**Background**

Makers of mid-size CNC routers need an air-cooled spindle: a motor whose shaft carries the cutter. Their customers cut wood, plastics and aluminium in small workshops without cooling water and change cutters by hand. The spindle bolts to the router's Z plate and runs from the frequency drive already in the machine.

**Goals**

- 2.2 kW at the shaft, continuously, and at least 20,000 rpm at full load.
- Short torque peaks of 1.2 N·m.
- Takes standard ER20 collets for shanks up to 12.7 mm.
- Run-out in the collet taper at most 0.01 mm.
- Carries 300 N sideways at the collet nut's face and 300 N along the axis either way. Users may tighten the nut to 80 N·m.
- Bearings can be changed without disturbing the winding.

**Constraints**

- Drive: three-phase 220 V, up to 400 Hz, 7.8 A continuous, 12 A for short peaks. Its one cable, Ø8.5 mm, is the only supply; there are no hoses.
- Z plate: eight M6 bolts in two rows 95 mm apart, at 35 mm pitch, and a key 6 mm wide and 80 mm long, for a slot 3 mm deep, on the centreline, starting 7.5 mm behind the front bolts.
- At most 125 mm wide, 120 mm deep from the plate and 310 mm long with the collet nut, without the cable. At most 6 kg, since the Z axis lifts it.
- Rooms up to 40 °C, with wood dust and metal chips; IP50. Insulation to class F.
- No opening wider than 8 mm may lead to moving parts inside.
- 5,000 a year, for the middle of the market: cost matters, but accuracy at the cutter comes first.
- The maker is a spindle workshop that machines, grinds and winds. It cannot die-cast pure aluminium, and tooling must pay for itself at this volume.

## Design

## What the drive and the cutter ask

At 400 Hz a two-pole field turns at 24,000 rpm; four poles would give 12,000 and miss the speed. With about 3.5% slip the shaft runs near 23,200 rpm, so 2.2 kW needs 2200 / 2425 rad/s = 0.91 N·m.

The side load bends the shaft. The nut's face stands 68 mm ahead of the front bearing pair's centre, and the rear pair is 171 mm behind that centre. The rear pair therefore takes 300 × 68 / 171 = 119 N and the front pair 419 N.

## The main choices

| Question | Chosen | Alternative | Why it loses |
|---|---|---|---|
| Moving the heat | Fan on the shaft, ducts in the body walls | Plain closed body | About 330 W over an estimated 2.3 W/K of skin and foot is 140 K |
| | | Air through the motor | Carries dust onto the winding |
| | | Fan with its own motor | Needs a second supply |
| Front bearing bore | 25 mm | 20 mm | Cannot pass over the M25 nose thread |
| | | 30 mm (30 × 55) | Speed times mean diameter rises from 0.86 to 1.02 million, harder on grease |
| Bearing seats | Separate, steel | Bored in the aluminium body | A Ø47 bore opens 0.024 mm more than the bearing at 45 K rise |
| Rear bearings | Sliding, on a spring | Clamped | Aluminium body and steel shaft differ by 0.09 mm over 171 mm at 45 K |
| Rotor cage | Copper bars, brazed | Cast aluminium | Cannot be cast here |

## Carrying heat past a sealed motor

The body is 80 × 73 mm round a Ø65 bore. Its corners hold four ducts of about 105 mm², each with two fins. The fan draws air through the grille and blows it forward, out beside the front flange, so the cooling air passes outside the motor. I estimate 11 l/s and 7.7 W/K for ducts, skin and foot together: 330 / 7.7 gives 43 K over the room.

The grille has six slots 3.8 mm wide, about 730 mm² open against 420 mm² of duct, so the ducts set the flow. A ring ends 1.5 mm from the blades and limits air spilling back to the inlet.

## A motor in a Ø65 bore

The stator is Ø65.05 × 90 with a Ø33 bore and 12 slots. Each slot holds 24 conductors of three Ø0.75 wires: 7.8 A / 1.33 mm² is 5.9 A/mm². Aramid liners and glass-fibre wedges close the slot insulation.

The rotor is Ø32.4, which leaves a 0.3 mm air gap. Taking the whole span as a Ø18 shaft, the side load bends it about 0.035 mm, so the gap stays open. Sixteen Ø3 copper bars lie under 1 mm slits; without the slits, iron bridges would shunt the flux.

The stator is shrunk into the housing 0.031 to 0.058 mm tight, against a land at its front end. A dog-point screw through the foot keys it, because heat loosens the fit.

## Holding the nose

Two 7005 bearings stand back to back with a 4 mm spacer pair between them and take thrust both ways. The slinger nut clamps the inner rings; a retainer behind the front seat clamps the outer rings. Two 7002 bearings at the rear slide in their seat under about 90 N from a wave spring.

The highest bending stress is at the Ø17.5 undercut under the rotor core's front end: 119 N × 125 mm / 530 mm³ = 28 MPa. Tightening the nut twists the nose between flats and thread. Taken as a Ø21 tube with a 15.2 mm bore, it sees about 60 MPa at 80 N·m.

The slinger nut runs 0.3 mm clear inside the front seat's lip and throws chips outward. The rear locknut runs with the same gap in the rear seat.

## Pieces and how they are made

| Pieces | Material | Process and what it asks |
|---|---|---|
| Housing | Aluminium 6061-T6 | Extruded, bored, drilled, anodised; one section, stock in the bore, fits and earth spot masked |
| Front and rear seat | Steel C45 | Turned, milled, ground; bore, spigot and flange in one holding |
| Shaft | 20MnCr5 | Turned, case-hardened, ground; reliefs at threads and shoulders |
| Spacers, spring washer | 100Cr6 | Turned, hardened, ground; the two spacers equal within 0.002 mm |
| Retainer, slinger nut, locknut, fan hub | Steel C45 | Turned and threaded; clamping faces ground except on the hub |
| Stator and rotor cores | M270-35A | Stamped and stacked; webs wider than 1.5 sheets |
| Bars, end rings | Copper | Sawn; turned and drilled; 0.1 mm play for braze |
| Winding | Enamelled copper | Wound, inserted, pressed to shape, impregnated |
| Slot liners, slot wedges | Aramid paper; pultruded GRP | Die-cut and folded; sawn from a section |
| Fan, cowl, terminal box | PA6-GF30, the box in V0 grade | Injection-moulded; draft and even walls |
| Gasket | NBR | Die-cut |

Bought parts are the bearings, collet, balanced nut, wave spring, terminal block, gland, grommet, hot-surface sign, earth parts and screws.

## One cable, one earth

The cable enters through an M20 gland. Its cores and the motor's leads meet on a four-way block that stands on the housing, so all screws can be reached with the box off. The box's four feet stop on the housing and limit the 3 mm gasket's squeeze to 0.6 mm. Earth has its own M4 screw on a bare spot.

## Order of assembly

1. Line, wind, wedge and impregnate the stator. Drop it into the hot housing from the rear, drill for the dog screw and fit it. Lead the wires out through the grommet.
2. Braze the cage, grind the rotor and shrink it on the shaft. Add the rear bearings and locknut, then the retainer, front bearings, seat and slinger nut.
3. Balance this unit on its own bearings, slide it in from the front and screw the seat down. The Ø32 rear bearings pass through the Ø33 stator bore.
4. Fit spring, washer and rear seat, then the fan. Trim the balance and fit the cowl.
5. Fit earth lead, terminal block, gasket, box and hot-surface sign, then collet and nut.

For service the same unit comes out whole, after cowl, fan and rear seat. Two M5 threads in the front seat jack it free.

## Check against the brief

| Target | Verdict |
|---|---|
| 2.2 kW within 7.8 A | Missed by estimate: 0.90 N·m × 2425 rad/s = 2.18 kW, no margin; stator and rotor cores must grow longer, and housing and shaft with them, by how much is to be worked out, then tested |
| 20,000 rpm at full load | Met by calculation: about 23,200 |
| 1.2 N·m peaks | Rotor's shrink fit carries over 400 N·m; about 10 A of the drive's 12, to be tested |
| ER20, shanks to 12.7 mm | Met: standard nose |
| Run-out 0.01 mm | To be tested; taper and journals are ground together |
| 300 N sideways and axially | Shaft met: 28 MPa, tripled for notch and shrink fit 84, against a fatigue limit of about 400; bearing life at the fitted preload to be worked out, then tested |
| 80 N·m on the nut | Shaft met in twist, about 60 MPa against a shear yield over 300; wedging in the taper to be tested |
| Bearings changed without touching the winding | Met: the Ø32.4 rotor leaves through the Ø33 bore |
| Z plate and key | Met: eight Ø6.5 holes at 35 × 95 mm; slot 6 wide, 3 deep, for an 80 mm key 7.5 mm behind the front bolts |
| 125 × 120 × 310 mm | Met: 110 × 106 × 276, which leaves 34 mm for the longer cores |
| 6 kg | Met as drawn: about 5 kg (housing 1.1, wound stator 1.6, shaft and rotor 1.0, seats and bearings 1.1, the rest about 0.3); the longer cores, housing and shaft may add 0.9, and 5.1 + 0.9 = 6.0 leaves nothing for the thicker wall, so weight must limit their length too |
| 40 °C room, class F | Stator fit must become tighter, as said below; then to be tested |
| IP50 | To be tested; the shaft gaps are 0.3 mm |
| Openings 8 mm | Met: grille 3.8, ducts under 6 |
| Drive's single cable | Met: Ø8.5 in a gland for 6 to 12 mm |
| 5,000 a year, mid-market cost | Processes suit the volume; not costed, nor is it shown that tooling pays for itself: both to be worked out |

These weak spots remain, and the measures named do not yet close the first three:

- The fan slows with the shaft while the current does not, so long heavy cuts below about 6,000 rpm will overheat the motor. There is no temperature sensor. The manual has the user set the drive's lowest frequency to 150 Hz, which is 9,000 rpm less about 800 of slip at full load. The buyer is to be asked whether the drive can lower its current limit with frequency; if not, the winding needs a thermal switch and the cable cores for it.
- In a 40 °C room the housing reaches about 85 °C. By estimate this takes 0.040 mm of stator fit, more than the loosest pair has. Land and dog screw then hold the stator, but it cools less well, so the fit must become tighter. Metal this hot also burns a hand changing cutters, so the body carries a hot-surface sign near the nose, on the face opposite the foot, and the manual calls for gloves or a cooled spindle at each change, with the drive switched off first, since a turning nose catches gloves. Whether the buyer finds this enough is open; otherwise the nose end needs a touch guard.
- The wall under the key slot is 2 mm. At the tightest fit I estimate 220 MPa at the slot's corners, too near the yield of about 240. The wall must grow, for which 14 mm of depth is free, and be worked out with the tighter fit, then tested.
- Front preload depends on journal fit, by about 40 N per 0.001 mm, so each bearing pair is picked to its shaft.

The longer cores, housing and shaft, the thicker wall and the tighter fit are not in the model below yet and hold up its release. The winding's heat at 150 Hz and 7.8 A is to be tested.

design.py (build123d, millimetres) builds the pieces and their assembly, and ends with product, the parts list, where each made piece names the folder of its shop programs. Its other words: bodies: what moves as one, the first standing still; joins: how the copies of a body hold; joints: a tree, each at 0 in the pose drawn; after: joints that move first; flexible: thin and springy; stops: copies that meet at the end of a range; cables: drawn only; order: each copy with the way it comes from, and how far; show: about six seconds of the product at work; stands: false if it is held, hung or bolted down; mounted: what a wall, door or bench holds; comes_out: pulls right out; along: threaded on before the wire is fixed; part_of: the larger machine; in_place: wound, tied or threaded where it sits; yearly: how many are made in a year; spec: the ratings, loads, sizes and flows of such a product; harnesses: wires and cables with their ends, holds and runs, cut to length; tolerances: datums, sizes and fits that matter, by piece. Part 1 of 2:

FILE: design.py
"""Air-cooled square router spindle: 2.2 kW, 220 V, 24,000 rpm, ER20. It stands nose up, its foot toward -y."""
from math import cos, radians, sin, sqrt, tan

from build123d import *


# Housing
BODY_W, BODY_H, BODY_L, BODY_CHAMFER = 80, 73, 167, 3
FOOT_W, FOOT_T, FOOT_CHAMFER, PAD_H, KEY_PAD_W, RELIEF_W = 110, 10, 1, 1, 18, 74
BOLT_D, BOLT_SINK, BOLT_ROWS, BOLT_PITCH, BOLT_FIRST = 6.5, 8, 95, 35, 30
KEY_W, KEY_DEPTH, KEY_L, KEY_FIRST = 6, 3, 80, 37.5
SET_X, SET_Z, SET_SINK = 15, 102, 6.5
KEY_R, KEY_PAD_DROP = 0.5, 0.05  # the stator's fit lifts the key pad by 0.03, so it is cut low
BORE, BORE_CHAMFER, STOP_D, STOP_L = 65, 0.6, 63, 1  # H6, with a land that stops the stator toward the nose
DUCT_X, DUCT_Y, DUCT_WALL, BACK_WALL, BACK_LAND = 23.5, 22, 3, 6, 30  # the back is thick where the box is screwed on
FIN_X, FIN_T, FIN_GAP = (27.7, 32.8), 2, 2.5
LEAD_HOLE, GROMMET_BORE = 10, 7  # the leads' ring terminals pass it one by one
FOOT_Y = -BODY_H / 2 - PAD_H

# Tapped holes: screw size, and depths of the thread and of the drill's full diameter
END_M4, END_M3, BLOCK_M3, EARTH_M4, TRIM_M3 = (4, 13, 15), (3, 9, 10.5), (3, 6.5, 7.5), (4, 7.3, 8.5), (3, 5, 6.5)
CORE_DRILL, CLEARANCE = {3: 2.5, 4: 3.3, 5: 4.2, 8: 6.8}, {3: 3.4, 4: 4.5}

# Bearings, bore x outside x width: two 7005 back to back at the front, two 7002 in tandem against a spring at the rear
FRONT_BEARING, REAR_BEARING = (25, 47, 12), (15, 32, 9)
FRONT_BORE, REAR_BORE, LEAD_IN = FRONT_BEARING[1] + 0.005, REAR_BEARING[1] + 0.01, (0.4, 1)
SPACER_L, INNER_SPACER, OUTER_SPACER = 4, (25.05, 31), (41, 46.95)  # of one length, so that the matched pair keeps its own preload
WASHER_T, WASHER_D, SPRING_ROOM, SPRING_SQUEEZE = 1.5, (25, 31.9), 2, 0.3

# Front seat, retainer and slinger nut
FLANGE_D, FLANGE_T, EAR_W, EAR_H, EAR_R, EAR_BLEND = 68, 10, 79, 42, 3, 5
BOSS_D, BOSS_TOP, LIP_D, LIP_T = 62, 30, 42.6, 4
EAR_SCREWS, EAR_CBORE, JACK_M, JACK_SPAN = (68, 32), (8, 5), 5, 70
RETAINER_PCD, RETAINER_CBORE = 54, (6, 3.3)
SPIGOT_D, SPIGOT_L, WHEEL_RELIEF = BORE - 0.01, 4, (47.5, 1.6)
FRONT_FLOOR = BOSS_TOP - LIP_T
RETAINER_D, RETAINER_T, RETAINER_PILOT, RETAINER_RECESS = 64, 7, (46.95, 2.8), 1  # its flange stays 0.8 off the seat, so it always clamps the rings
SLINGER_D, SLINGER_TOP_D, SLINGER_L, SLINGER_HUB, SLINGER_BEVEL = 47, 39, 9.5, 5, 2.3
PIN_DEPTH, SLINGER_PINS, LOCKNUT_PINS = 3, (3, 32), (2.5, 19.5)  # holes for a pin spanner and their circle
GAP = 0.3  # of the labyrinths

# Rear seat, locknut and fan
REAR_FLANGE, REAR_FLANGE_T, REAR_FLANGE_R, REAR_STEP, REAR_SCREWS = (46, 67), 5, 4, 0.5, (38, 60)
REAR_HUB_D, REAR_LIP_T, LOCKNUT_D, LOCKNUT_L = 40, 2.5, 24, 7.5
FAN_D, FAN_L, FAN_BOSS_D, FAN_WALL, BLADES, BLADE_T = 54, 10, 18, 2, 7, 1.6
HUB_D, HUB_BORE, HUB_FLATS, HUB_FLATS_L = 14, (10, 5), 12, 3.5

# Cowl
COWL_L, COWL_INSET, COWL_DOME, COWL_EDGE = 29, (0.7, 2.4), 260, 1.2
COWL_WALL, COWL_SCREWS, COWL_POCKET, COWL_FLOOR, COWL_BOSS = 2, (64, 36), 7.6, 3, 12.4
GRILLE_D, GRILLE_SLOT, GRILLE_PITCH, GRILLE_SLOTS = 40, 3.8, 6, 6
INLET_D, INLET_GAP = 42, 1.5  # a ring round the grille, close to the blades, keeps the air from spilling back

# Terminal box; its own y points toward the gland
BOX_Z, BOX_W, BOX_H, BOX_FLANGE, BOX_R, BOX_DRAFT, BOX_SCREWS = 45, 64, 29.5, 7.5, 6, 2, 52
BOX_RIM, BOX_RECESS, FLASH_H = 2, 1, 0.6
FLASH = [(-3, 16), (-0.5, 2), (-4, 2), (3, -16), (0.5, -2), (4, -2)]
GLAND_M, GLAND_UP, GLAND_FACE, GLAND_BOSS = 20, 15, 34, 24  # M20 x 1.5 port
GLAND_TIP, GLAND_SEAL_L = 31, 12
GLAND_BORE = 12.5  # passes the cable's forks and sleeve
GASKET_T = 3
BOX_WALL, BOX_BOSS, BOX_FOOT_D, GLAND_L, GASKET_SQUEEZE, GASKET_WINDOW = 2.5, 11, 7, 8, 0.6, 57
BOX_FOOT_H = GASKET_T - GASKET_SQUEEZE  # four feet pass through the gasket and take the screws' force
GASKET_HOLE = BOX_FOOT_D + 0.4
BLOCK_Y, BLOCK_SCREWS, WAY_PITCH, WAY_ROWS, WAY_H, BLOCK_EAR = -2, 40, 8, 8, 7, 5
BLOCK_W, BARRIER_H, WAY_HEAD = 17, 12, (5.6, 2)
LEAD_AT, EARTH_AT, LUG_T, SERRATED_T = (0, 22), (20, 12), 0.8, 0.7
LUG_L, LUG_BARREL, LUG_TURN = 11, (6, 3.8), 170  # the lug points between block and grommet
EARTH_SPOT = (10, 0.3)  # a spot face, kept free of anodising

# Hot-surface sign, on the back near the nose, where a hand comes to change cutters; upright when the nose points down
SIGN_SIDE, SIGN_T, SIGN_R, SIGN_FIRST = 25, 0.2, 1.5, 22

# Motor: two poles, 12 slots, 16 bars
STACK_L, STATOR_D, STATOR_BORE, AIR_GAP = 90, BORE + 0.05, 33, 0.3
STATOR_CHAMFER, DOG_HOLE, DOG_Y = 0.4, 3.6, -27.4  # the set screw's hole is drilled through the foot once the stator is in
SLOTS, TOOTH, SLOT_TOP, SLOT_FLOOR, SLOT_R, SLOT_MOUTH = 12, 3, 17.4, 26.8, 2.5, 2.4
LINER_T, CUFF, WEDGE_T, WEDGE_H, WEDGE_LEG = 0.25, 2.5, 0.7, 2.5, 0.5
HEAD_D, HEAD_START, HEAD_END = (37.6, 60), 3, 21  # winding heads, with their phase paper, joints, lacing and tape
HEAD_BEVEL = 6  # the rear head is pressed back under the lead hole, which it would half cover
ROTOR_D, ROTOR_BORE = STATOR_BORE - 2 * AIR_GAP, 18
BARS, BAR_D, BAR_HOLE, BAR_PCD = 16, 3, 3.1, 28  # the cage is brazed from copper, since pure aluminium cannot be die-cast here
BAR_SLIT = 1  # opens each bar's hole to the air gap, so that no iron bridge shunts the flux
RING_D, RING_L = (23, 32.2), 8  # the outer 3 mm are stock for balancing

# Wiring; lengths of wires are free lengths, between terminals and holds
AMPS, CABLE_D, CABLE_OUT = 7.8, 8.5, 30
SHEATH_IN, BOOT_L = 5, 25  # the sheath ends inside the box, under a shrink sleeve
CORE_L, CORE_BEND, CORE_PITCH = 66, 8, 6  # the cores lean together over the block, clear of the box's walls
EARTH_CORE_L, EARTH_BOW = 73, -10  # the earth core is the longest, so a pull reaches it last
TERMINAL_L, TERMINAL_UP = 11, 2  # from a screw of the block to where the wire leaves its ring or fork
LEADS_D, LEADS_FROM, LEADS_TAPED = 4.4, 80, 45  # the stator's bundle, and degrees round the rear head from the lead hole
LEADS_L, EARTH_LEAD_L = (15.5, 45), 28

# Shaft; the nose is ER20 to DIN 6499, with an M25 x 1.5 thread
NOSE_M, NOSE_PITCH, NOSE_THREAD_L, NECK_D, FLATS, FLATS_L, FLATS_BACK = 25, 1.5, 15.5, 23, 21, 10, 17
ER_MOUTH, ER_ANGLE, ER_BORE, ER_DEPTH = 20, 8, 14, 42
COLLAR_D, COLLAR_L, ROTOR_STOP_D, REAR_NECK_D = 31, 12, 22, 17.6
FRONT_JOURNAL, ROTOR_SEAT, REAR_JOURNAL = FRONT_BEARING[0] + 0.003, ROTOR_BORE + 0.04, REAR_BEARING[0] + 0.005  # js4, u6, k5
REAR_M, REAR_PITCH, REAR_RELIEF_D, RELIEF_L, UNDERCUT = 15, 1, 13.4, 2.5, (2, 0.25)  # left-hand thread
OVERHANG = 1  # each bearing pair stands proud of its journal
TAIL_L, TAIL_M, TAIL_PITCH, TAIL_THREAD_L, TAIL_RELIEF = 14, 8, 1.25, 8, (6.2, 2)  # left-hand thread
TAIL_D, CENTRE_D = HUB_BORE[0] - 0.01, 3.5

# ER20 collet to DIN 6499 for a 12.7 shank, and its nut
COLLET_L, COLLET_D, COLLET_BORE, COLLET_HEAD, COLLET_GAUGE, GROOVE_W, GROOVE_D = 31.5, 21, 12.7, 4.8, 11.2, 2.8, 17.4
SEAT_ANGLE, SLITS, SLIT_W, SLIT_L = 30, 8, 0.6, 27
NUT_D, NUT_AF, NUT_L, NUT_HEX_Z, NUT_TOP_D, NUT_BEVEL = 34, 30, 22, 10, 27, 2.2
DIMPLE_D, DIMPLE_Z, DIMPLE_ANGLE = 3.5, 4.5, -10
DIMPLE_DEPTH = 2.6  # takes away as much as the off-centre lip adds
NUT_THREAD_L, NUT_RELIEF_D, NUT_LIP_Z, NUT_LIP_T, NUT_LIP_D, NUT_LIP_OFF, NUT_GROOVE = 11, 25.4, 14.8, 1.3, 20.7, 1, (23.5, 2)
NUT_SLACK = 3
SHAFT_TURN, NUT_TURN = 9, 4

# Heights in the product
Z_FRONT = COWL_L + BODY_L
Z_LIP = Z_FRONT + BOSS_TOP - LIP_T
Z_COLLAR = Z_LIP - 2 * FRONT_BEARING[2] - SPACER_L
Z_NOSE = 261
Z_STACK, Z_REAR, Z_TAIL = 72, 28, 6
Z_SET = COWL_L + SET_Z
Z_FAN = Z_TAIL + TAIL_L
Z_SHOULDER = Z_REAR + 2 * REAR_BEARING[2]
Z_COLLET = Z_NOSE + COLLET_GAUGE + NUT_SLACK - COLLET_L
Z_NUT = 254

UP = (Align.CENTER, Align.CENTER, Align.MIN)
DOWN = (Align.CENTER, Align.CENTER, Align.MAX)
FOOT = Plane.XZ.offset(-FOOT_Y)
BACK = Plane((0, BODY_H / 2, BOX_Z), x_dir=(1, 0, 0), z_dir=(0, 1, 0))
BOLT_Z = [BODY_L - BOLT_FIRST - i * BOLT_PITCH for i in range(4)]
H_STOP = Z_STACK + STACK_L - COWL_L
REAR_FLOOR = Z_REAR - WASHER_T - SPRING_ROOM - COWL_L
REAR_END, REAR_MOUTH = REAR_FLOOR - REAR_LIP_T, Z_SHOULDER + LEAD_IN[1] - COWL_L
COLLET_FACE_R = COLLET_D / 2 - COLLET_HEAD * tan(radians(SEAT_ANGLE))


def corners(w, h):
    return [(-w / 2, -h / 2), (w / 2, -h / 2), (w / 2, h / 2), (-w / 2, h / 2)]


def on_circle(d, count, start=0):
    return [(d / 2 * cos(radians(start + 360 * i / count)), d / 2 * sin(radians(start + 360 * i / count))) for i in range(count)]


def section(points):
    """The half section of a round piece, from (radius, height) points."""
    with BuildSketch(Plane.XZ) as sketch:
        with BuildLine():
            Polyline(points, close=True)
        make_face()
    return sketch.sketch


def tapped(size, thread, depth):
    """A blind tapped hole below z = 0, with its drill point."""
    r = CORE_DRILL[size] / 2
    with BuildPart() as hole:
        revolve(section([(0, 0), (size / 2, 0), (size / 2, -thread), (r, -thread), (r, -depth), (0, -depth - r / tan(radians(70)))]), Axis.Z)
    return hole.part


def housing_section(stock=0):
    """The extrusion: body, foot with three pads, bore and four finned air ducts. Stock lies on the pads."""
    right, top = BODY_W / 2 - DUCT_WALL, BODY_H / 2 - DUCT_WALL
    with BuildSketch() as ducts:
        for side, roof in ((1, BODY_H / 2 - BACK_WALL), (-1, top)):
            with Locations(((DUCT_X + right) / 2, side * (DUCT_Y + roof) / 2)):
                Rectangle(right - DUCT_X, roof - DUCT_Y)
            with Locations(*[(x, side * (roof - FIN_GAP) / 2) for x in FIN_X]):
                Rectangle(FIN_T, roof - FIN_GAP, mode=Mode.SUBTRACT)
        with Locations((right, top)):
            Rectangle(right - BACK_LAND, BACK_WALL - DUCT_WALL, align=Align.MAX)
        Circle(BORE / 2 + DUCT_WALL, mode=Mode.SUBTRACT)
        fillet(ducts.vertices(), 0.8)
        mirror(about=Plane.YZ)
    with BuildSketch() as profile:
        Rectangle(BODY_W, BODY_H)
        chamfer(profile.vertices().group_by(Axis.Y)[-1], BODY_CHAMFER)
        with Locations((0, FOOT_Y + (FOOT_T - stock) / 2)):
            Rectangle(FOOT_W, FOOT_T + stock)
        chamfer([v for v in profile.vertices() if abs(v.X) > BODY_W / 2 + 1 and v.Y > FOOT_Y + 1], FOOT_CHAMFER)
        chamfer(profile.vertices().group_by(Axis.Y)[0], FOOT_CHAMFER + stock)
        with Locations((0, FOOT_Y)), GridLocations((RELIEF_W + KEY_PAD_W) / 2, 0, 2, 1):
            Rectangle((RELIEF_W - KEY_PAD_W) / 2, 2 * PAD_H, mode=Mode.SUBTRACT)
        Circle(STOP_D / 2, mode=Mode.SUBTRACT)
        add(ducts.sketch, mode=Mode.SUBTRACT)
    return profile.sketch


STATOR_SEAT = [(BORE / 2 + BORE_CHAMFER, 0), (BORE / 2, BORE_CHAMFER), (BORE / 2, H_STOP), (STOP_D / 2, H_STOP)]
FRONT_ROOM = [(STOP_D / 2, H_STOP + STOP_L), (BORE / 2, H_STOP + HEAD_START), (BORE / 2, BODY_L - BORE_CHAMFER), (BORE / 2 + BORE_CHAMFER, BODY_L)]


def make_housing():
    with BuildPart() as housing:
        extrude(housing_section(), BODY_L)
        revolve(section([(0, 0), *STATOR_SEAT, *FRONT_ROOM, (0, BODY_L)]), Axis.Z, mode=Mode.SUBTRACT)
        with Locations((0, FOOT_Y, 0)):
            Box(KEY_PAD_W, 2 * KEY_PAD_DROP, BODY_L, align=UP, mode=Mode.SUBTRACT)
        bolts = [(x, z) for x in (-BOLT_ROWS / 2, BOLT_ROWS / 2) for z in BOLT_Z]
        with Locations(FOOT), Locations(*bolts):
            CounterSinkHole(BOLT_D / 2, BOLT_SINK / 2, FOOT_T, 90)
        with Locations(FOOT.offset(-FOOT_T)), Locations(*bolts):
            Cone(BOLT_SINK / 2, 0, BOLT_SINK / 2, align=UP, mode=Mode.SUBTRACT)
        with BuildSketch(FOOT), Locations((0, BODY_L - KEY_FIRST - KEY_L / 2)):
            SlotCenterToCenter(KEY_L, KEY_W, rotation=90)
        extrude(amount=-KEY_DEPTH, mode=Mode.SUBTRACT)
        fillet(housing.edges(Select.LAST).group_by(Axis.Y)[-1], KEY_R)
        with Locations(FOOT.offset(-PAD_H)), Locations((SET_X, SET_Z)):
            CounterSinkHole(5 / 2, SET_SINK / 2, 12, 90)
        with Locations(Plane.XY.offset(BODY_L)), Locations(*corners(*EAR_SCREWS)):
            add(tapped(*END_M4), mode=Mode.SUBTRACT)
        with Locations(Rot(X=180)):
            with Locations(*corners(*COWL_SCREWS)):
                add(tapped(*END_M4), mode=Mode.SUBTRACT)
            with Locations(*corners(*REAR_SCREWS)):
                add(tapped(*END_M3), mode=Mode.SUBTRACT)
        with Locations(BACK):
            with Locations(*corners(BOX_SCREWS, BOX_SCREWS)):
                Hole(4 / 2, BACK_WALL + 1)
            with Locations((-BLOCK_SCREWS / 2, BLOCK_Y), (BLOCK_SCREWS / 2, BLOCK_Y)):
                add(tapped(*BLOCK_M3), mode=Mode.SUBTRACT)
            with Locations(EARTH_AT):
                add(tapped(*EARTH_M4), mode=Mode.SUBTRACT)
                Hole(EARTH_SPOT[0] / 2, EARTH_SPOT[1])
            with Locations(LEAD_AT):
                Hole(LEAD_HOLE / 2, 8)
    return housing.part


RETAINER_SCREWS = on_circle(RETAINER_PCD, 4, 45)


def front_flange():
    with BuildSketch() as flange:
        Circle(FLANGE_D / 2)
        Rectangle(EAR_W, EAR_H)
        fillet([v for v in flange.vertices() if abs(v.X) < FLANGE_D / 2], EAR_BLEND)
        fillet([v for v in flange.vertices() if abs(v.X) > EAR_W / 2 - 0.1], EAR_R)
    return flange.sketch


def make_front_seat():
    with BuildPart() as seat:
        Cylinder(BOSS_D / 2, BOSS_TOP, align=UP)
        Cylinder(SPIGOT_D / 2, SPIGOT_L, align=DOWN)
        chamfer([seat.edges().filter_by(GeomType.CIRCLE).sort_by(Axis.Z)[i] for i in (0, -1)], 0.5)
        extrude(front_flange(), FLANGE_T)
        with Locations(Pos(Z=-SPIGOT_L) * Rot(X=180)):
            CounterBoreHole(LIP_D / 2, FRONT_BORE / 2, SPIGOT_L + FRONT_FLOOR)
            Cone(FRONT_BORE / 2, FRONT_BORE / 2 + LEAD_IN[0], LEAD_IN[1], align=DOWN, mode=Mode.SUBTRACT)
        with Locations((0, 0, FRONT_FLOOR)):
            Cylinder(WHEEL_RELIEF[0] / 2, WHEEL_RELIEF[1], align=DOWN, mode=Mode.SUBTRACT)
        with Locations((0, 0, BOSS_TOP)), Locations(*RETAINER_SCREWS):
            CounterBoreHole(CLEARANCE[3] / 2, RETAINER_CBORE[0] / 2, RETAINER_CBORE[1])
        with Locations(Plane.XY.offset(FLANGE_T)):
            with Locations(*corners(*EAR_SCREWS)):
                CounterBoreHole(CLEARANCE[4] / 2, EAR_CBORE[0] / 2, EAR_CBORE[1])
            with GridLocations(JACK_SPAN, 0, 2, 1):  # threads for jacking the seat out
                Hole(JACK_M / 2)
    return seat.part


def make_retainer():
    """Its pilot enters the bearing bore, and bears at z = 0 on the outer rings."""
    pilot, height = RETAINER_PILOT
    with BuildPart() as retainer:
        Cylinder(pilot / 2, height, align=DOWN)
        with Locations((0, 0, -height)):
            Cylinder(RETAINER_D / 2, RETAINER_T - height, align=DOWN)
        CounterBoreHole(COLLAR_D / 2 + GAP, LIP_D / 2, RETAINER_RECESS)
        with Locations(*RETAINER_SCREWS):
            Hole(3 / 2)
    return retainer.part


def ring(inside, outside, length):
    with BuildPart() as part:
        Cylinder(outside / 2, length, align=UP)
        Hole(inside / 2)
    return part.part


def make_inner_spacer():
    return ring(*INNER_SPACER, SPACER_L)


def make_outer_spacer():
    return ring(*OUTER_SPACER, SPACER_L)


def make_spring_washer():
    return ring(*WASHER_D, WASHER_T)


SLINGER = [(COLLAR_D / 2, 0), (COLLAR_D / 2, 0.5), (LIP_D / 2 - GAP, 0.5), (LIP_D / 2 - GAP, SLINGER_HUB), (SLINGER_D / 2, SLINGER_HUB),
           (SLINGER_D / 2, SLINGER_L - SLINGER_BEVEL), (SLINGER_TOP_D / 2, SLINGER_L)]
LOCKNUT = [(10, 0), (10, 0.5), (LOCKNUT_D / 2, 0.5), (LOCKNUT_D / 2, LOCKNUT_L - 0.3), (LOCKNUT_D / 2 - 0.3, LOCKNUT_L)]
TRIM_HOLES = on_circle(SLINGER_PINS[1], 4, 45)  # for the grub screws that trim the finished spindle's balance


def ring_nut(outline, thread, pin, circle):
    """A round nut whose nose, at z = 0, bears on the inner ring only."""
    length = outline[-1][1]
    with BuildPart() as nut:
        revolve(section([(thread / 2, 0), *outline, (thread / 2, length)]), Axis.Z)
        with Locations((0, 0, length)), PolarLocations(circle / 2, 4):
            Hole(pin / 2, PIN_DEPTH)
    return nut.part


def make_slinger_nut():
    with BuildPart() as nut:
        add(ring_nut(SLINGER, NOSE_M, *SLINGER_PINS))
        with Locations((0, 0, SLINGER_L)), Locations(*TRIM_HOLES):
            add(tapped(*TRIM_M3), mode=Mode.SUBTRACT)
    return nut.part


def make_rear_locknut():
    return ring_nut(LOCKNUT, REAR_M, *LOCKNUT_PINS)


def rear_flange():
    with BuildSketch() as flange:
        RectangleRounded(*REAR_FLANGE, REAR_FLANGE_R)
    return flange.sketch


def make_rear_seat():
    """Open toward the motor: it slides off the bearings, which stay on the rotor."""
    with BuildPart() as seat:
        Cylinder(SPIGOT_D / 2, SPIGOT_L, align=UP)
        chamfer(seat.edges().sort_by(Axis.Z)[-1], 0.5)
        with Locations((0, 0, REAR_END)):
            Cylinder(REAR_HUB_D / 2, REAR_MOUTH - REAR_END, align=UP)
        with BuildSketch():
            Circle(BORE)
            add(rear_flange(), mode=Mode.SUBTRACT)
        extrude(amount=REAR_STEP, mode=Mode.SUBTRACT)
        extrude(rear_flange(), -REAR_FLANGE_T)
        with Locations((0, 0, REAR_MOUTH)):
            CounterBoreHole(LOCKNUT_D / 2 + GAP, REAR_BORE / 2, REAR_MOUTH - REAR_FLOOR)
            Cone(REAR_BORE / 2, REAR_BORE / 2 + LEAD_IN[0], LEAD_IN[1], align=DOWN, mode=Mode.SUBTRACT)
        with Locations(*corners(*REAR_SCREWS)):
            Hole(CLEARANCE[3] / 2)
    return seat.part


# The shaft's own heights run from its tail
SHAFT_L = Z_NOSE - Z_TAIL
S_FAN, S_REAR, S_SHOULDER, S_ROTOR, S_STOP, S_COLLAR, S_LIP, S_NECK, S_THREAD = (z - Z_TAIL for z in (
    Z_FAN, Z_REAR, Z_SHOULDER, Z_STACK, Z_STACK + STACK_L, Z_COLLAR, Z_LIP, Z_LIP + SLINGER_L, Z_NOSE - NOSE_THREAD_L))
S_PILOT = TAIL_THREAD_L + TAIL_RELIEF[1]
TAPER_L = (ER_MOUTH - ER_BORE) / 2 / tan(radians(ER_ANGLE))


def shaft_outline(stock=0):
    """From tail to nose, without its grooves; stock lies on the four ground seats and on the shoulders of fan and bearings."""
    pilot, rear, rotor, front = (d / 2 + stock for d in (TAIL_D, REAR_JOURNAL, ROTOR_SEAT, FRONT_JOURNAL))
    fan, shoulder, collar = S_FAN - stock, S_SHOULDER - stock, S_COLLAR + stock
    tail, nose, neck = TAIL_M / 2, NOSE_M / 2, NECK_D / 2
    return [(tail - 0.8, 0), (tail, 0.8), (tail, S_PILOT), (TAIL_D / 2 - 0.4, S_PILOT), (pilot, S_PILOT + 0.4 + stock), (pilot, fan),
            (REAR_M / 2 - 0.7, fan), (REAR_M / 2, S_FAN + 0.7), (REAR_M / 2, S_REAR - 2),
            (rear, S_REAR - 1), (rear, shoulder), (REAR_NECK_D / 2, shoulder), (REAR_NECK_D / 2, S_ROTOR - 2), (rotor, S_ROTOR), (rotor, S_STOP),
            (ROTOR_STOP_D / 2, S_STOP), (ROTOR_STOP_D / 2, S_COLLAR - COLLAR_L - 4), (COLLAR_D / 2, S_COLLAR - COLLAR_L), (COLLAR_D / 2, collar),
            (front, collar), (front, S_LIP + 1), (nose, S_LIP + 2), (nose, S_NECK - 1), (neck, S_NECK), (neck, S_THREAD - 1), (nose, S_THREAD),
            (nose, SHAFT_L - 1), (nose - 1, SHAFT_L)]


# Thread reliefs and grinding undercuts: root diameter, lower side, width
SHAFT_GROOVES = [(TAIL_RELIEF[0], TAIL_THREAD_L, TAIL_RELIEF[1]), (REAR_RELIEF_D, S_REAR - RELIEF_L, RELIEF_L + OVERHANG),
                 (REAR_JOURNAL - 2 * UNDERCUT[1], S_SHOULDER - UNDERCUT[0], UNDERCUT[0]), (ROTOR_SEAT - 2 * UNDERCUT[1], S_STOP - UNDERCUT[0], UNDERCUT[0]),
                 (FRONT_JOURNAL - 2 * UNDERCUT[1], S_COLLAR, UNDERCUT[0]), (NECK_D, S_LIP - OVERHANG, RELIEF_L + OVERHANG)]


def make_shaft():
    with BuildPart() as shaft:
        socket = [(ER_MOUTH / 2, SHAFT_L), (ER_BORE / 2, SHAFT_L - TAPER_L), (ER_BORE / 2, SHAFT_L - ER_DEPTH), (0, SHAFT_L - ER_DEPTH - ER_BORE / 2 / tan(radians(70)))]
        revolve(section([(0, 0), *shaft_outline(), *socket]), Axis.Z)
        for root, z, width in SHAFT_GROOVES:
            with Locations((0, 0, z)):
                add(ring(root, 2 * COLLAR_D, width), mode=Mode.SUBTRACT)
        with Locations((0, 0, SHAFT_L - FLATS_BACK)), GridLocations(0, FLATS + 4, 1, 2):
            Box(NECK_D, 4, FLATS_L, align=DOWN, mode=Mode.SUBTRACT)
        Cone(CENTRE_D / 2, 0, CENTRE_D / 2 / tan(radians(30)), align=UP, mode=Mode.SUBTRACT)
    return shaft.part


def slot_half(x, inset=0):
    """Half the width of the stator slot that lies along +x, between parallel teeth."""
    return x * tan(radians(180 / SLOTS)) - (TOOTH / 2 + inset) / cos(radians(180 / SLOTS))


def slot(top, inset=0):
    floor = SLOT_FLOOR - inset
    with BuildSketch() as room:
        Polygon((top, -slot_half(top, inset)), (floor, -slot_half(floor, inset)), (floor, slot_half(floor, inset)), (top, slot_half(top, inset)), align=None)
        fillet(room.vertices().group_by(Axis.X)[-1], SLOT_R - inset)
    return room.sketch


def make_stator_core(stock=0):
    with BuildPart() as core:
        with BuildSketch():
            Circle(STATOR_D / 2 + stock)
            Circle(STATOR_BORE / 2 - stock, mode=Mode.SUBTRACT)
            with PolarLocations(0, SLOTS):
                add(slot(SLOT_TOP), mode=Mode.SUBTRACT)
            with PolarLocations(STATOR_BORE / 2, SLOTS):
                Rectangle(4, SLOT_MOUTH, mode=Mode.SUBTRACT)
        extrude(amount=STACK_L)
        if not stock:
            chamfer(core.faces().sort_by(Axis.Z)[-1].outer_wire().edges(), STATOR_CHAMFER)
            with Locations(Pos(SET_X, DOG_Y, Z_SET - Z_STACK) * Rot(X=90)):
                Cylinder(DOG_HOLE / 2, 5, align=UP, mode=Mode.SUBTRACT)
    return core.part


def make_slot_liner():
    with BuildPart() as liner:
        with BuildSketch():
            add(slot(SLOT_TOP))
            add(slot(SLOT_TOP - 1, LINER_T), mode=Mode.SUBTRACT)
        extrude(amount=STACK_L + 2 * CUFF)
    return liner.part


def wedge_section():
    """A U whose legs overlap the liner's, so that the slot's insulation is closed all round."""
    with BuildSketch() as u:
        add(slot(SLOT_TOP, LINER_T))
        add(slot(SLOT_TOP + WEDGE_T, LINER_T + WEDGE_LEG), mode=Mode.SUBTRACT)
        Rectangle(2 * (SLOT_TOP + WEDGE_H), STATOR_BORE, mode=Mode.INTERSECT)
    return u.sketch


def make_slot_wedge():
    with BuildPart() as wedge:
        extrude(wedge_section(), STACK_L + 2 * CUFF, dir=(0, 0, 1))
    return wedge.part


def make_winding():
    """Three phases in star, drawn as the room that they fill."""
    with BuildPart() as winding:
        with Locations((0, 0, -HEAD_END), (0, 0, STACK_L + HEAD_START)):
            add(ring(*HEAD_D, HEAD_END - HEAD_START))
        heads = winding.edges().filter_by(GeomType.CIRCLE).group_by(Axis.Z)
        fillet(heads[0] + heads[-1], 3)
        with BuildSketch(Plane.YZ), Locations((HEAD_D[1] / 2, -HEAD_END)):
            RegularPolygon(HEAD_BEVEL, 4)
        extrude(amount=HEAD_D[1] / 2, both=True, mode=Mode.SUBTRACT)
        with BuildSketch(Plane.XY.offset(-HEAD_START)), PolarLocations(0, SLOTS):
            add(slot(SLOT_TOP + WEDGE_T, LINER_T))
        extrude(amount=STACK_L + 2 * HEAD_START)
        with BuildSketch(Plane.XY.offset(-HEAD_START)), PolarLocations(0, SLOTS):  # the wedges are pushed in under the front head
            add(wedge_section())
        extrude(amount=HEAD_START + STACK_L + HEAD_END, dir=(0, 0, 1), mode=Mode.SUBTRACT)
    return winding.part


def pierced_ring(inside, outside, length):
    with BuildPart() as part:
        add(ring(inside, outside, length))
        with PolarLocations(BAR_PCD / 2, BARS):
            Hole(BAR_HOLE / 2)
    return part.part


def make_rotor_core(stock=0):
    with BuildPart() as core:
        add(pierced_ring(ROTOR_BORE - 2 * stock, ROTOR_D + 2 * stock, STACK_L))
        with PolarLocations(ROTOR_D / 2, BARS):
            Box(BAR_HOLE, BAR_SLIT, STACK_L, align=UP, mode=Mode.SUBTRACT)
    return core.part


def make_end_ring():
    return pierced_ring(*RING_D, RING_L)


def make_rotor_bar():
    with BuildPart() as bar:
        Cylinder(BAR_D / 2, STACK_L + 2 * RING_L, align=UP)
    return bar.part


def make_fan_hub():
    """Knurled where the fan is moulded on. It lies on the shaft's shoulder at z = 0, and runs true on its pilot."""
    with BuildPart() as hub:
        Cylinder(HUB_D / 2, TAIL_L, align=UP)
        with Locations(Rot(X=180)):
            CounterBoreHole(TAIL_M / 2, HUB_BORE[0] / 2, HUB_BORE[1])
        chamfer(hub.faces().sort_by(Axis.Z)[0].inner_wires()[0].edges(), 0.4)
        with Locations((0, 0, TAIL_L)), GridLocations(0, HUB_FLATS + 4, 1, 2):
            Box(HUB_D, 4, HUB_FLATS_L, align=DOWN, mode=Mode.SUBTRACT)
    return hub.part


def make_fan():
    """Radial blades on a back plate, which is drilled as needed to trim the balance."""
    with BuildPart() as fan:
        Cylinder(FAN_D / 2, FAN_WALL, align=UP)
        with BuildSketch(Plane.XY.offset(FAN_WALL)) as star:
            Circle(FAN_BOSS_D / 2)
            with PolarLocations(FAN_D / 4, BLADES):
                SlotOverall(FAN_D / 2 - 1.6, BLADE_T)
            fillet([v for v in star.vertices() if Vector(v).length < FAN_BOSS_D / 2 + 0.1], 1)
        extrude(amount=FAN_L - FAN_WALL, taper=1)
        fillet(fan.faces().filter_by(Plane.XY).sort_by(Axis.Z)[1].inner_wires()[0].edges(), 0.5)
        eye = FAN_BOSS_D / 2 + 1.2
        revolve(section([(eye - 0.2, FAN_L), (eye, FAN_L / 2), (eye + FAN_L, FAN_L)]), Axis.Z, mode=Mode.SUBTRACT)
        Hole(HUB_D / 2)
    return fan.part


def cowl_body(wall=0):
    """Bulging sides with the housing's corners, closed by a shallow dome."""
    with BuildPart() as body:
        for z, inset in ((COWL_L, 0), (COWL_L / 2, COWL_INSET[0]), (-1, COWL_INSET[1])):
            with BuildSketch(Plane.XY.offset(z)) as outline:
                Rectangle(BODY_W - 2 * (inset + wall), BODY_H - 2 * (inset + wall))
                chamfer(outline.vertices(), BODY_CHAMFER - 0.6 * wall)
        loft()
        with Locations((0, 0, COWL_DOME)):
            Sphere(COWL_DOME - wall, rotation=(90, 0, 0), mode=Mode.INTERSECT)
        fillet(body.faces().filter_by(GeomType.SPHERE).edges(), COWL_EDGE)
    return body.part


def cowl_room():
    with BuildPart() as room:
        add(cowl_body(COWL_WALL))
        with Locations(*corners(*COWL_SCREWS)):
            Cone(COWL_BOSS / 2 + 0.5, COWL_BOSS / 2, COWL_L, align=UP, mode=Mode.SUBTRACT)
        r, top = INLET_D / 2, Z_FAN - FAN_L - INLET_GAP
        revolve(section([(r, 0), (r + 1.6, 0), (r + 1.4, top), (r + 0.2, top)]), Axis.Z, mode=Mode.SUBTRACT)
    return room.part


def make_cowl():
    with BuildPart() as cowl:
        add(cowl_body())
        add(cowl_room(), mode=Mode.SUBTRACT)
        with Locations(*corners(*COWL_SCREWS)):
            Cone(COWL_POCKET / 2 + 0.4, COWL_POCKET / 2, COWL_L - COWL_FLOOR, align=UP, mode=Mode.SUBTRACT)
            Hole(CLEARANCE[4] / 2)
        with BuildSketch():
            with GridLocations(0, GRILLE_PITCH, 1, GRILLE_SLOTS):
                Rectangle(GRILLE_D, GRILLE_SLOT)
            Circle(GRILLE_D / 2, mode=Mode.INTERSECT)
            Rectangle(COWL_WALL, GRILLE_D, mode=Mode.SUBTRACT)
        extrude(amount=3 * COWL_WALL, mode=Mode.SUBTRACT)
    return cowl.part


def box_body(wall=0):
    """An octagon on a square base."""
    with BuildPart() as body:
        with BuildSketch():
            RectangleRounded(BOX_W - 2 * wall, BOX_W - 2 * wall, BOX_R - wall)
        extrude(amount=BOX_FLANGE - wall, taper=BOX_DRAFT)
        with BuildSketch():
            RegularPolygon(BOX_W / 2 - wall, 8, major_radius=False, rotation=22.5)
        extrude(amount=BOX_H - (wall + BOX_RECESS if wall else 0), taper=BOX_DRAFT)
        fillet(body.edges().group_by(Axis.Z)[-1], 0.8)
    return body.part


def box_room():
    with BuildPart() as room:
        add(box_body(BOX_WALL))
        with Locations(*corners(BOX_SCREWS, BOX_SCREWS)):
            Cone(BOX_BOSS / 2, BOX_BOSS / 2 + 0.2, BOX_FLANGE, align=UP, mode=Mode.SUBTRACT)
        with BuildSketch(Plane.XY.offset(BOX_H)), Locations((0, GLAND_FACE)):  # a pad that takes all of the gland's thread
            Rectangle(GLAND_BOSS, 2 * GLAND_L)
        extrude(amount=GLAND_UP - GLAND_BOSS / 2 - BOX_H, taper=1, mode=Mode.SUBTRACT)
    return room.part


GLAND_PLANE = Plane((0, GLAND_FACE, GLAND_UP), x_dir=(1, 0, 0), z_dir=(0, 1, 0))


def make_terminal_box(port=GLAND_M):
    with BuildPart() as box:
        add(box_body())
        with BuildSketch(Plane.XY.offset(BOX_H)):
            RegularPolygon(BOX_W / 2 - BOX_H * tan(radians(BOX_DRAFT)) - BOX_RIM, 8, major_radius=False, rotation=22.5)
        extrude(amount=-BOX_RECESS, mode=Mode.SUBTRACT)
        with BuildSketch(Plane.XY.offset(BOX_H - BOX_RECESS)):
            Polygon(*FLASH, align=None)
        extrude(amount=FLASH_H, dir=(0, 0, 1))
        with Locations(GLAND_PLANE):
            Cone(GLAND_BOSS / 2 + 0.2, GLAND_BOSS / 2, 4, align=DOWN)
            Hole(port / 2, GLAND_L)
        add(box_room(), mode=Mode.SUBTRACT)
        with Locations(*corners(BOX_SCREWS, BOX_SCREWS)):
            Cylinder(BOX_FOOT_D / 2, BOX_FOOT_H, align=DOWN)
            Hole(CLEARANCE[4] / 2)
    return box.part


def make_gasket():
    with BuildPart() as gasket:
        with BuildSketch():
            RectangleRounded(BOX_W, BOX_W, BOX_R)
            RegularPolygon(GASKET_WINDOW / 2, 8, major_radius=False, rotation=22.5, mode=Mode.SUBTRACT)
            with Locations(*corners(BOX_SCREWS, BOX_SCREWS)):
                Circle(GASKET_HOLE / 2, mode=Mode.SUBTRACT)
        extrude(amount=GASKET_T)
    return gasket.part


# Bought parts
def taper_r(z):
    """The collet's radius on its 8 degree cone, z above its small end."""
    return ER_MOUTH / 2 + (z - COLLET_L + COLLET_GAUGE) * tan(radians(ER_ANGLE))


C_HEAD = COLLET_L - COLLET_HEAD
C_GROOVE = C_HEAD - GROOVE_W


def make_collet():
    with BuildPart() as collet:
        revolve(section([(COLLET_BORE / 2, 0), (taper_r(0), 0), (taper_r(C_GROOVE), C_GROOVE), (GROOVE_D / 2, C_GROOVE), (GROOVE_D / 2, C_HEAD),
                         (COLLET_D / 2, C_HEAD), (COLLET_FACE_R, COLLET_L), (COLLET_BORE / 2, COLLET_L)]), Axis.Z)
        for z, start in ((COLLET_L - SLIT_L, 0), (0, 180 / SLITS)):
            with Locations((0, 0, z)), PolarLocations(0, SLITS // 2, start, 180):
                Box(2 * COLLET_D, SLIT_W, SLIT_L, align=UP, mode=Mode.SUBTRACT)
    return collet.part


def seat_r(z):
    """The radius of the nut's 30 degree seat, z above its open end."""
    return COLLET_FACE_R + (Z_COLLET + COLLET_L - Z_NUT - z) * tan(radians(SEAT_ANGLE))


NUT = [(NUT_D / 2 - 0.5, 0), (NUT_D / 2, 0.5), (NUT_D / 2, NUT_L - NUT_BEVEL), (NUT_TOP_D / 2, NUT_L)]
N_LIP = NUT_LIP_Z + NUT_LIP_T
N_SEAT = (N_LIP + NUT_GROOVE[1], NUT_L - 1)


def make_collet_nut():
    lip = NUT_LIP_D / 2 - NUT_LIP_OFF
    with BuildPart() as nut:
        revolve(section([(NOSE_M / 2, 0), *NUT, (seat_r(N_SEAT[1]), NUT_L), *[(seat_r(z), z) for z in N_SEAT[::-1]], (NUT_GROOVE[0] / 2, N_SEAT[0]),
                         (NUT_GROOVE[0] / 2, N_LIP), (lip, N_LIP), (lip, NUT_LIP_Z), (NUT_RELIEF_D / 2, NUT_LIP_Z), (NUT_RELIEF_D / 2, NUT_THREAD_L),
                         (NOSE_M / 2, NUT_THREAD_L)]), Axis.Z)
        with BuildSketch(Plane.YZ) as flat:
            Polygon((NUT_AF / 2, NUT_L), (NUT_AF / 2, NUT_HEX_Z), (NUT_AF / 2 + 3, NUT_HEX_Z - 3), (NUT_AF / 2 + 3, NUT_L), align=None)
        cut = extrude(amount=NUT_AF / 3, both=True, mode=Mode.PRIVATE)
        with PolarLocations(0, 6, 30):
            add(cut, mode=Mode.SUBTRACT)
        # The lip is bored off centre, and the dimple balances its heavy side
        with Locations(Rot(Z=DIMPLE_ANGLE)):
            with Locations((-NUT_LIP_OFF, 0, NUT_LIP_Z)):
                Cylinder(NUT_LIP_D / 2, NUT_LIP_T, align=UP, mode=Mode.SUBTRACT)
            with Locations(Pos(NUT_D / 2, 0, DIMPLE_Z) * Rot(Y=-90)):
                Cylinder(DIMPLE_D / 2, DIMPLE_DEPTH, align=UP, mode=Mode.SUBTRACT)
                with Locations((0, 0, DIMPLE_DEPTH)):
                    Cone(DIMPLE_D / 2, 0, DIMPLE_D / 2 / tan(radians(59)), align=UP, mode=Mode.SUBTRACT)
    return nut.part


def make_inner_ring(bore, outside, width):
    with BuildPart() as inner:
        add(ring(bore, bore + 0.32 * (outside - bore), width))
        chamfer(inner.edges().filter_by(GeomType.CIRCLE).group_by(SortBy.RADIUS)[0], 0.3)
        with Locations((0, 0, width / 2)):
            Torus((bore + outside) / 4, 0.14 * (outside - bore) + 0.02, mode=Mode.SUBTRACT)
    return inner.part


def make_outer_ring(bore, outside, width):
    """With the balls, drawn as one ring in the inner ring's race, and the seals, which lie a little below the ring's faces."""
    with BuildPart() as outer:
        add(ring(outside - 0.32 * (outside - bore), outside, width))
        chamfer(outer.edges().filter_by(GeomType.CIRCLE).group_by(SortBy.RADIUS)[-1], 0.4)
        with Locations((0, 0, 0.3)):
            add(ring(bore + 0.32 * (outside - bore) + 0.1, outside - 2, width - 0.6))
        with Locations((0, 0, width / 2)):
            Torus((bore + outside) / 4, 0.14 * (outside - bore))
    return outer.part


def make_wave_spring():
    """Three waves; it presses the rear outer rings toward the nose."""
    strip = 0.4
    rise = (SPRING_ROOM + SPRING_SQUEEZE - strip) / 2
    rims = [Edge.make_spline([(r * cos(radians(a)), r * sin(radians(a)), rise * (1 + cos(radians(3 * a)))) for a in range(0, 360, 15)], periodic=True)
            for r in (WASHER_D[0] / 2, WASHER_D[1] / 2 - 0.1)]
    return Solid.extrude(Face.make_surface_from_curves(*rims), (0, 0, strip))


def make_screw(size, length):
    """ISO 4762."""
    head, key = {3: (5.5, 2.5), 4: (7, 3)}[size]
    with BuildPart() as screw:
        Cylinder(head / 2, size, align=UP)
        Cylinder(size / 2, length, align=DOWN)
        chamfer([screw.edges().filter_by(GeomType.CIRCLE).sort_by(Axis.Z)[i] for i in (0, -1)], size / 10)
        with BuildSketch(Plane.XY.offset(size)):
            RegularPolygon(key / 2, 6, major_radius=False)
        extrude(amount=-0.55 * size, mode=Mode.SUBTRACT)
    return screw.part


def make_set_screw():
    """ISO 4028 M5 x 8, with a dog point."""
    with BuildPart() as screw:
        Cylinder(2.5, 5.5, align=DOWN)
        chamfer(screw.edges().sort_by(Axis.Z)[0], 0.7)
        Cylinder(1.75, 8, align=DOWN)
        with BuildSketch():
            RegularPolygon(1.25, 6, major_radius=False)
        extrude(amount=-2.3, mode=Mode.SUBTRACT)
    return screw.part


def make_gland():
    """M20 x 1.5, with a ribbed dome nut and two small screws at its neck. The nut has closed the seal on the cable."""
    with BuildPart() as gland:
        with Locations((0, 0, GLAND_TIP)):
            Cylinder(11.5, GLAND_SEAL_L, align=DOWN)
        fillet(gland.edges().sort_by(Axis.Z)[-1], 5)
        with Locations((0, 0, -GLAND_L)):
            Cylinder(GLAND_M / 2, GLAND_L + 20, align=UP)
        for z, height in ((0, 6), (13, 11)):
            with BuildSketch(Plane.XY.offset(z)):
                RegularPolygon(12, 6, major_radius=False)
                Circle(13, mode=Mode.INTERSECT)
            extrude(amount=height)
        with Locations((0, 0, 15)), PolarLocations(12, 6, 30), GridLocations(0, 1.1, 1, 9):
            Box(0.6, 0.5, 9, align=UP, mode=Mode.SUBTRACT)
        with Locations((0, 0, 9.5)), PolarLocations(10, 2, -35):
            Sphere(2.8)
            with Locations((2.8, 0)):
                Box(2.4, 0.7, 3.4, mode=Mode.SUBTRACT)
                Box(2.4, 3.4, 0.7, mode=Mode.SUBTRACT)
        with Locations(Pos(Z=-GLAND_L) * Rot(X=180)):
            CounterBoreHole(CABLE_D / 2, GLAND_BORE / 2, GLAND_L + GLAND_TIP - GLAND_SEAL_L)
    return gland.part

def make_terminal_block():
    """Four ways between barriers, two M3 screws a way; each head stands on a terminal's tongue."""
    with BuildPart() as block:
        Box(BLOCK_SCREWS + 7, BLOCK_W, BLOCK_EAR, align=UP)
        Box(4 * WAY_PITCH, BLOCK_W, WAY_H, align=UP)
        with GridLocations(WAY_PITCH, 0, 5, 1):
            Box(1.2, BLOCK_W, BARRIER_H, align=UP)
        with Locations((0, 0, WAY_H + LUG_T)), GridLocations(WAY_PITCH, WAY_ROWS, 4, 2):
            Cylinder(3 / 2, LUG_T, align=DOWN)
            Cylinder(WAY_HEAD[0] / 2, WAY_HEAD[1], align=UP)
            with Locations((0, 0, WAY_HEAD[1])):
                Box(0.8, WAY_HEAD[0] + 1, 1, align=DOWN, mode=Mode.SUBTRACT)
        with GridLocations(BLOCK_SCREWS, 0, 2, 1):
            Hole(CLEARANCE[3] / 2)
    return block.part


def make_earth_lug():
    length, width = LUG_BARREL
    with BuildPart() as lug:
        with BuildSketch():
            Circle(4)
            Rectangle(6, 3.6, align=(Align.MIN, Align.CENTER))
            Circle(2.15, mode=Mode.SUBTRACT)
        extrude(amount=LUG_T)
        with Locations((LUG_L - length / 2, 0, width / 2)):
            Box(length, width, width)
            Cylinder(1.1, length, rotation=(0, 90, 0), mode=Mode.SUBTRACT)
    return lug.part


def make_grommet():
    with BuildPart() as grommet:
        r, bore = LEAD_HOLE / 2, GROMMET_BORE / 2
        revolve(section([(bore, 1.5), (r + 1.4, 1.5), (r + 1.4, 0), (r, 0), (r, -4.6), (r + 0.7, -4.6), (r - 0.3, -5.8), (bore, -5.8)]), Axis.Z)
    return grommet.part


def make_hot_sign():
    """Self-adhesive film; its print, three waves over a bar, is drawn as cuts."""
    wave = [(0.6 * sin(radians(45 * i)), 0.75 * i - 2.5) for i in range(9)]
    with BuildPart() as sign:
        with BuildSketch() as film:
            Polygon(*on_circle(SIGN_SIDE / cos(radians(30)), 3, 90), align=None)
            fillet(film.vertices(), SIGN_R)
            with Locations((0, -4.2)):
                Rectangle(11, 1.2, mode=Mode.SUBTRACT)
            with GridLocations(3, 0, 3, 1):
                Polygon(*[(x + 0.5, y) for x, y in wave], *[(x - 0.5, y) for x, y in wave[::-1]], align=None, mode=Mode.SUBTRACT)
        extrude(amount=SIGN_T, dir=(0, 0, 1))
    return sign.part


ON_BACK = Pos(Z=COWL_L) * BACK.location
ON_BOX = ON_BACK * Pos(Z=BOX_FOOT_H)
ON_SPOT = ON_BACK * Pos(*EARTH_AT, -EARTH_SPOT[1]) * Rot(Z=LUG_TURN)
FLIP = Rot(X=180)
AROUND = [Rot(Z=360 / SLOTS * i) for i in range(SLOTS)]
FRONT_AT, REAR_AT = (Z_LIP - FRONT_BEARING[2], Z_COLLAR), (Z_REAR + REAR_BEARING[2], Z_REAR)

if __name__ == "__main__":
    m4x12, m4x16, m3x12, m3x10 = make_screw(4, 12), make_screw(4, 16), make_screw(3, 12), make_screw(3, 10)
    liner, wedge, bar = make_slot_liner(), make_slot_wedge(), make_rotor_bar()
    assembly = Compound(children=[
        Location((0, 0, COWL_L)) * make_housing(),  # Housing-1
        Location((0, 0, Z_STACK)) * make_stator_core(),  # Stator core-1
        *[Pos(Z=Z_STACK - CUFF) * turn * liner for turn in AROUND],  # Slot liner
        *[Pos(Z=Z_STACK - CUFF) * turn * wedge for turn in AROUND],  # Slot wedge
        Location((0, 0, Z_STACK)) * make_winding(),  # Winding-1
        Location((SET_X, DOG_Y - 8, Z_SET), (90, 0, 0)) * make_set_screw(),  # Set screw-1
        Location((0, 0, Z_TAIL), SHAFT_TURN) * make_shaft(),  # Shaft-1
        Location((0, 0, Z_STACK)) * make_rotor_core(),  # Rotor core-1
        *[Pos(x, y, Z_STACK - RING_L) * bar for x, y in on_circle(BAR_PCD, BARS)],  # Rotor bar
        *[Pos(Z=z) * make_end_ring() for z in (Z_STACK - RING_L, Z_STACK + STACK_L)],  # End ring
        Location((0, 0, Z_FRONT)) * make_front_seat(),  # Front seat-1
        *[Pos(x, y, Z_FRONT + FLANGE_T - EAR_CBORE[1]) * m4x16 for x, y in corners(*EAR_SCREWS)],  # Front seat screw
        *[Pos(Z=z) * make_inner_ring(*FRONT_BEARING) for z in FRONT_AT],  # Front bearing inner
        *[Pos(Z=z) * make_outer_ring(*FRONT_BEARING) for z in FRONT_AT],  # Front bearing outer
        Location((0, 0, Z_COLLAR + FRONT_BEARING[2])) * make_inner_spacer(),  # Inner spacer-1
        Location((0, 0, Z_COLLAR + FRONT_BEARING[2])) * make_outer_spacer(),  # Outer spacer-1
        Location((0, 0, Z_COLLAR)) * make_retainer(),  # Retainer-1
        *[Pos(x, y, Z_FRONT + BOSS_TOP - RETAINER_CBORE[1]) * make_screw(3, 35) for x, y in RETAINER_SCREWS],  # Retainer screw
        Location((0, 0, Z_LIP)) * make_slinger_nut(),  # Slinger nut-1
        Location((0, 0, Z_COLLET)) * make_collet(),  # Collet-1
        Location((0, 0, Z_NUT), NUT_TURN) * make_collet_nut(),  # Collet nut-1
        Location((0, 0, COWL_L)) * make_rear_seat(),  # Rear seat-1
        *[Pos(x, y, COWL_L - REAR_FLANGE_T) * FLIP * m3x12 for x, y in corners(*REAR_SCREWS)],  # Rear seat screw
        Location((0, 0, COWL_L + REAR_FLOOR - SPRING_SQUEEZE / 2)) * make_wave_spring(),  # Wave spring-1
        Location((0, 0, Z_REAR - WASHER_T)) * make_spring_washer(),  # Spring washer-1
        *[Pos(Z=z) * make_inner_ring(*REAR_BEARING) for z in REAR_AT],  # Rear bearing inner
        *[Pos(Z=z) * make_outer_ring(*REAR_BEARING) for z in REAR_AT],  # Rear bearing outer
        Location((0, 0, Z_REAR)) * FLIP * make_rear_locknut(),  # Rear locknut-1
        Location((0, 0, Z_FAN)) * FLIP * make_fan_hub(),  # Fan hub-1
        Location((0, 0, Z_FAN)) * FLIP * make_fan(),  # Fan-1
        Location((0, 0, 0)) * make_cowl(),  # Cowl-1
        *[Pos(x, y, COWL_L - COWL_FLOOR) * FLIP * m4x12 for x, y in corners(*COWL_SCREWS)],  # Cowl screw
        ON_BACK * Pos(*LEAD_AT) * make_grommet(),  # Grommet-1
        ON_BACK * Pos(Y=BLOCK_Y) * make_terminal_block(),  # Terminal block-1
        *[ON_BACK * Pos(x, BLOCK_Y, BLOCK_EAR) * m3x10 for x in (-BLOCK_SCREWS / 2, BLOCK_SCREWS / 2)],  # Block screw
        *[ON_SPOT * Pos(Z=z) * ring(4.3, 8, SERRATED_T) for z in (0, SERRATED_T + LUG_T)],  # Earth washer
        ON_SPOT * Pos(Z=SERRATED_T) * make_earth_lug(),  # Earth lug-1
        ON_SPOT * Pos(Z=2 * SERRATED_T + LUG_T) * make_screw(4, 8),  # Earth screw-1
        ON_BACK * make_gasket(),  # Gasket-1
        ON_BOX * make_terminal_box(),  # Terminal box-1
        *[ON_BOX * Pos(x, y, BOX_FLANGE) * m4x16 for x, y in corners(BOX_SCREWS, BOX_SCREWS)],  # Box screw
        ON_BOX * GLAND_PLANE.location * make_gland(),  # Cable gland-1
        ON_BACK * Pos(Y=BOX_Z - BODY_L + SIGN_FIRST) * make_hot_sign(),  # Hot sign-1
    ])


def made(name, material, finish, **more):
    return {name: {"folder": name.lower().replace(" ", "_"), "material": material, "finish": finish, **more}}


def thread(male, d, pitch, start, end):
    return {"male": male, "d": d, "pitch": pitch, "from": [0, 0, start], "to": [0, 0, end]}


def copies(name, count):
    return [f"{name}-{i + 1}" for i in range(count)]


def put(names, way, travel):
    return {"put": names, "from": way, "travel": travel}


def on_back(x, y, z):
    """A point in the terminal box."""
    return list((ON_BACK * Pos(x, y, z)).position)


def on_head(angle, gap=LEADS_D / 2):
    """A point behind the rear winding head."""
    r = sum(HEAD_D) / 4
    return [r * sin(radians(angle)), r * cos(radians(angle)), Z_STACK - HEAD_END - gap]


def round_head(angle, slope=0):
    """The way round the head toward the lead hole."""
    return [-cos(radians(angle)), sin(radians(angle)), slope]


def terminal(kind, net, y, out, **more):
    """An insulated crimp terminal under a screw of the block."""
    return {"on": "Terminal block-1", "by": f"{kind} M3", "at": on_back(WAY_X[net], y, WAY_H), "out": out, "row": BEHIND, **more}


def core_run(net):
    """From the end of the sheath, over the block, and back in a U to the far screw of its way."""
    length, bow = (EARTH_CORE_L, EARTH_BOW) if net == "PE" else (CORE_L, 0)
    x, y, low = WAY_X[net] * CORE_PITCH / WAY_PITCH, FAR_ROW - TERMINAL_L - CORE_BEND, WAY_H + TERMINAL_UP
    high = low + 2 * CORE_BEND
    return {"via": ["sheath", length, on_back(x + bow, BLOCK_Y, high), on_back(x, y, high), on_back(WAY_X[net], y, low), net], "dressed": True}


WAY_X = {net: (i - 1.5) * WAY_PITCH for i, net in enumerate(("PE", "U", "V", "W"))}
NEAR_ROW, FAR_ROW = BLOCK_Y + WAY_ROWS / 2, BLOCK_Y - WAY_ROWS / 2
GLAND_Z, SHEATH_END, GRIP_Y = GLAND_UP + BOX_FOOT_H, GLAND_FACE - GLAND_L - SHEATH_IN, GLAND_FACE + GLAND_TIP - GLAND_SEAL_L / 2
LUG_MOUTH = ON_SPOT * Pos(LUG_L, 0, SERRATED_T + LUG_BARREL[1] / 2)
LEADS = {"U": "red", "V": "black", "W": "blue"}
CORES = [("U", "brown", AMPS), ("V", "black", AMPS), ("W", "grey", AMPS), ("PE", "green-yellow", 0)]
ABOVE, BELOW, BEHIND, AHEAD = [0, 0, 1], [0, 0, -1], [0, 1, 0], [0, -1, 0]
SEATED = -360 * NUT_SLACK / NOSE_PITCH
ON_STATOR, ON_JOURNAL = [STATOR_D / 2, 0, STACK_L / 2], [FRONT_JOURNAL / 2, 0, (S_COLLAR + S_LIP) / 2]
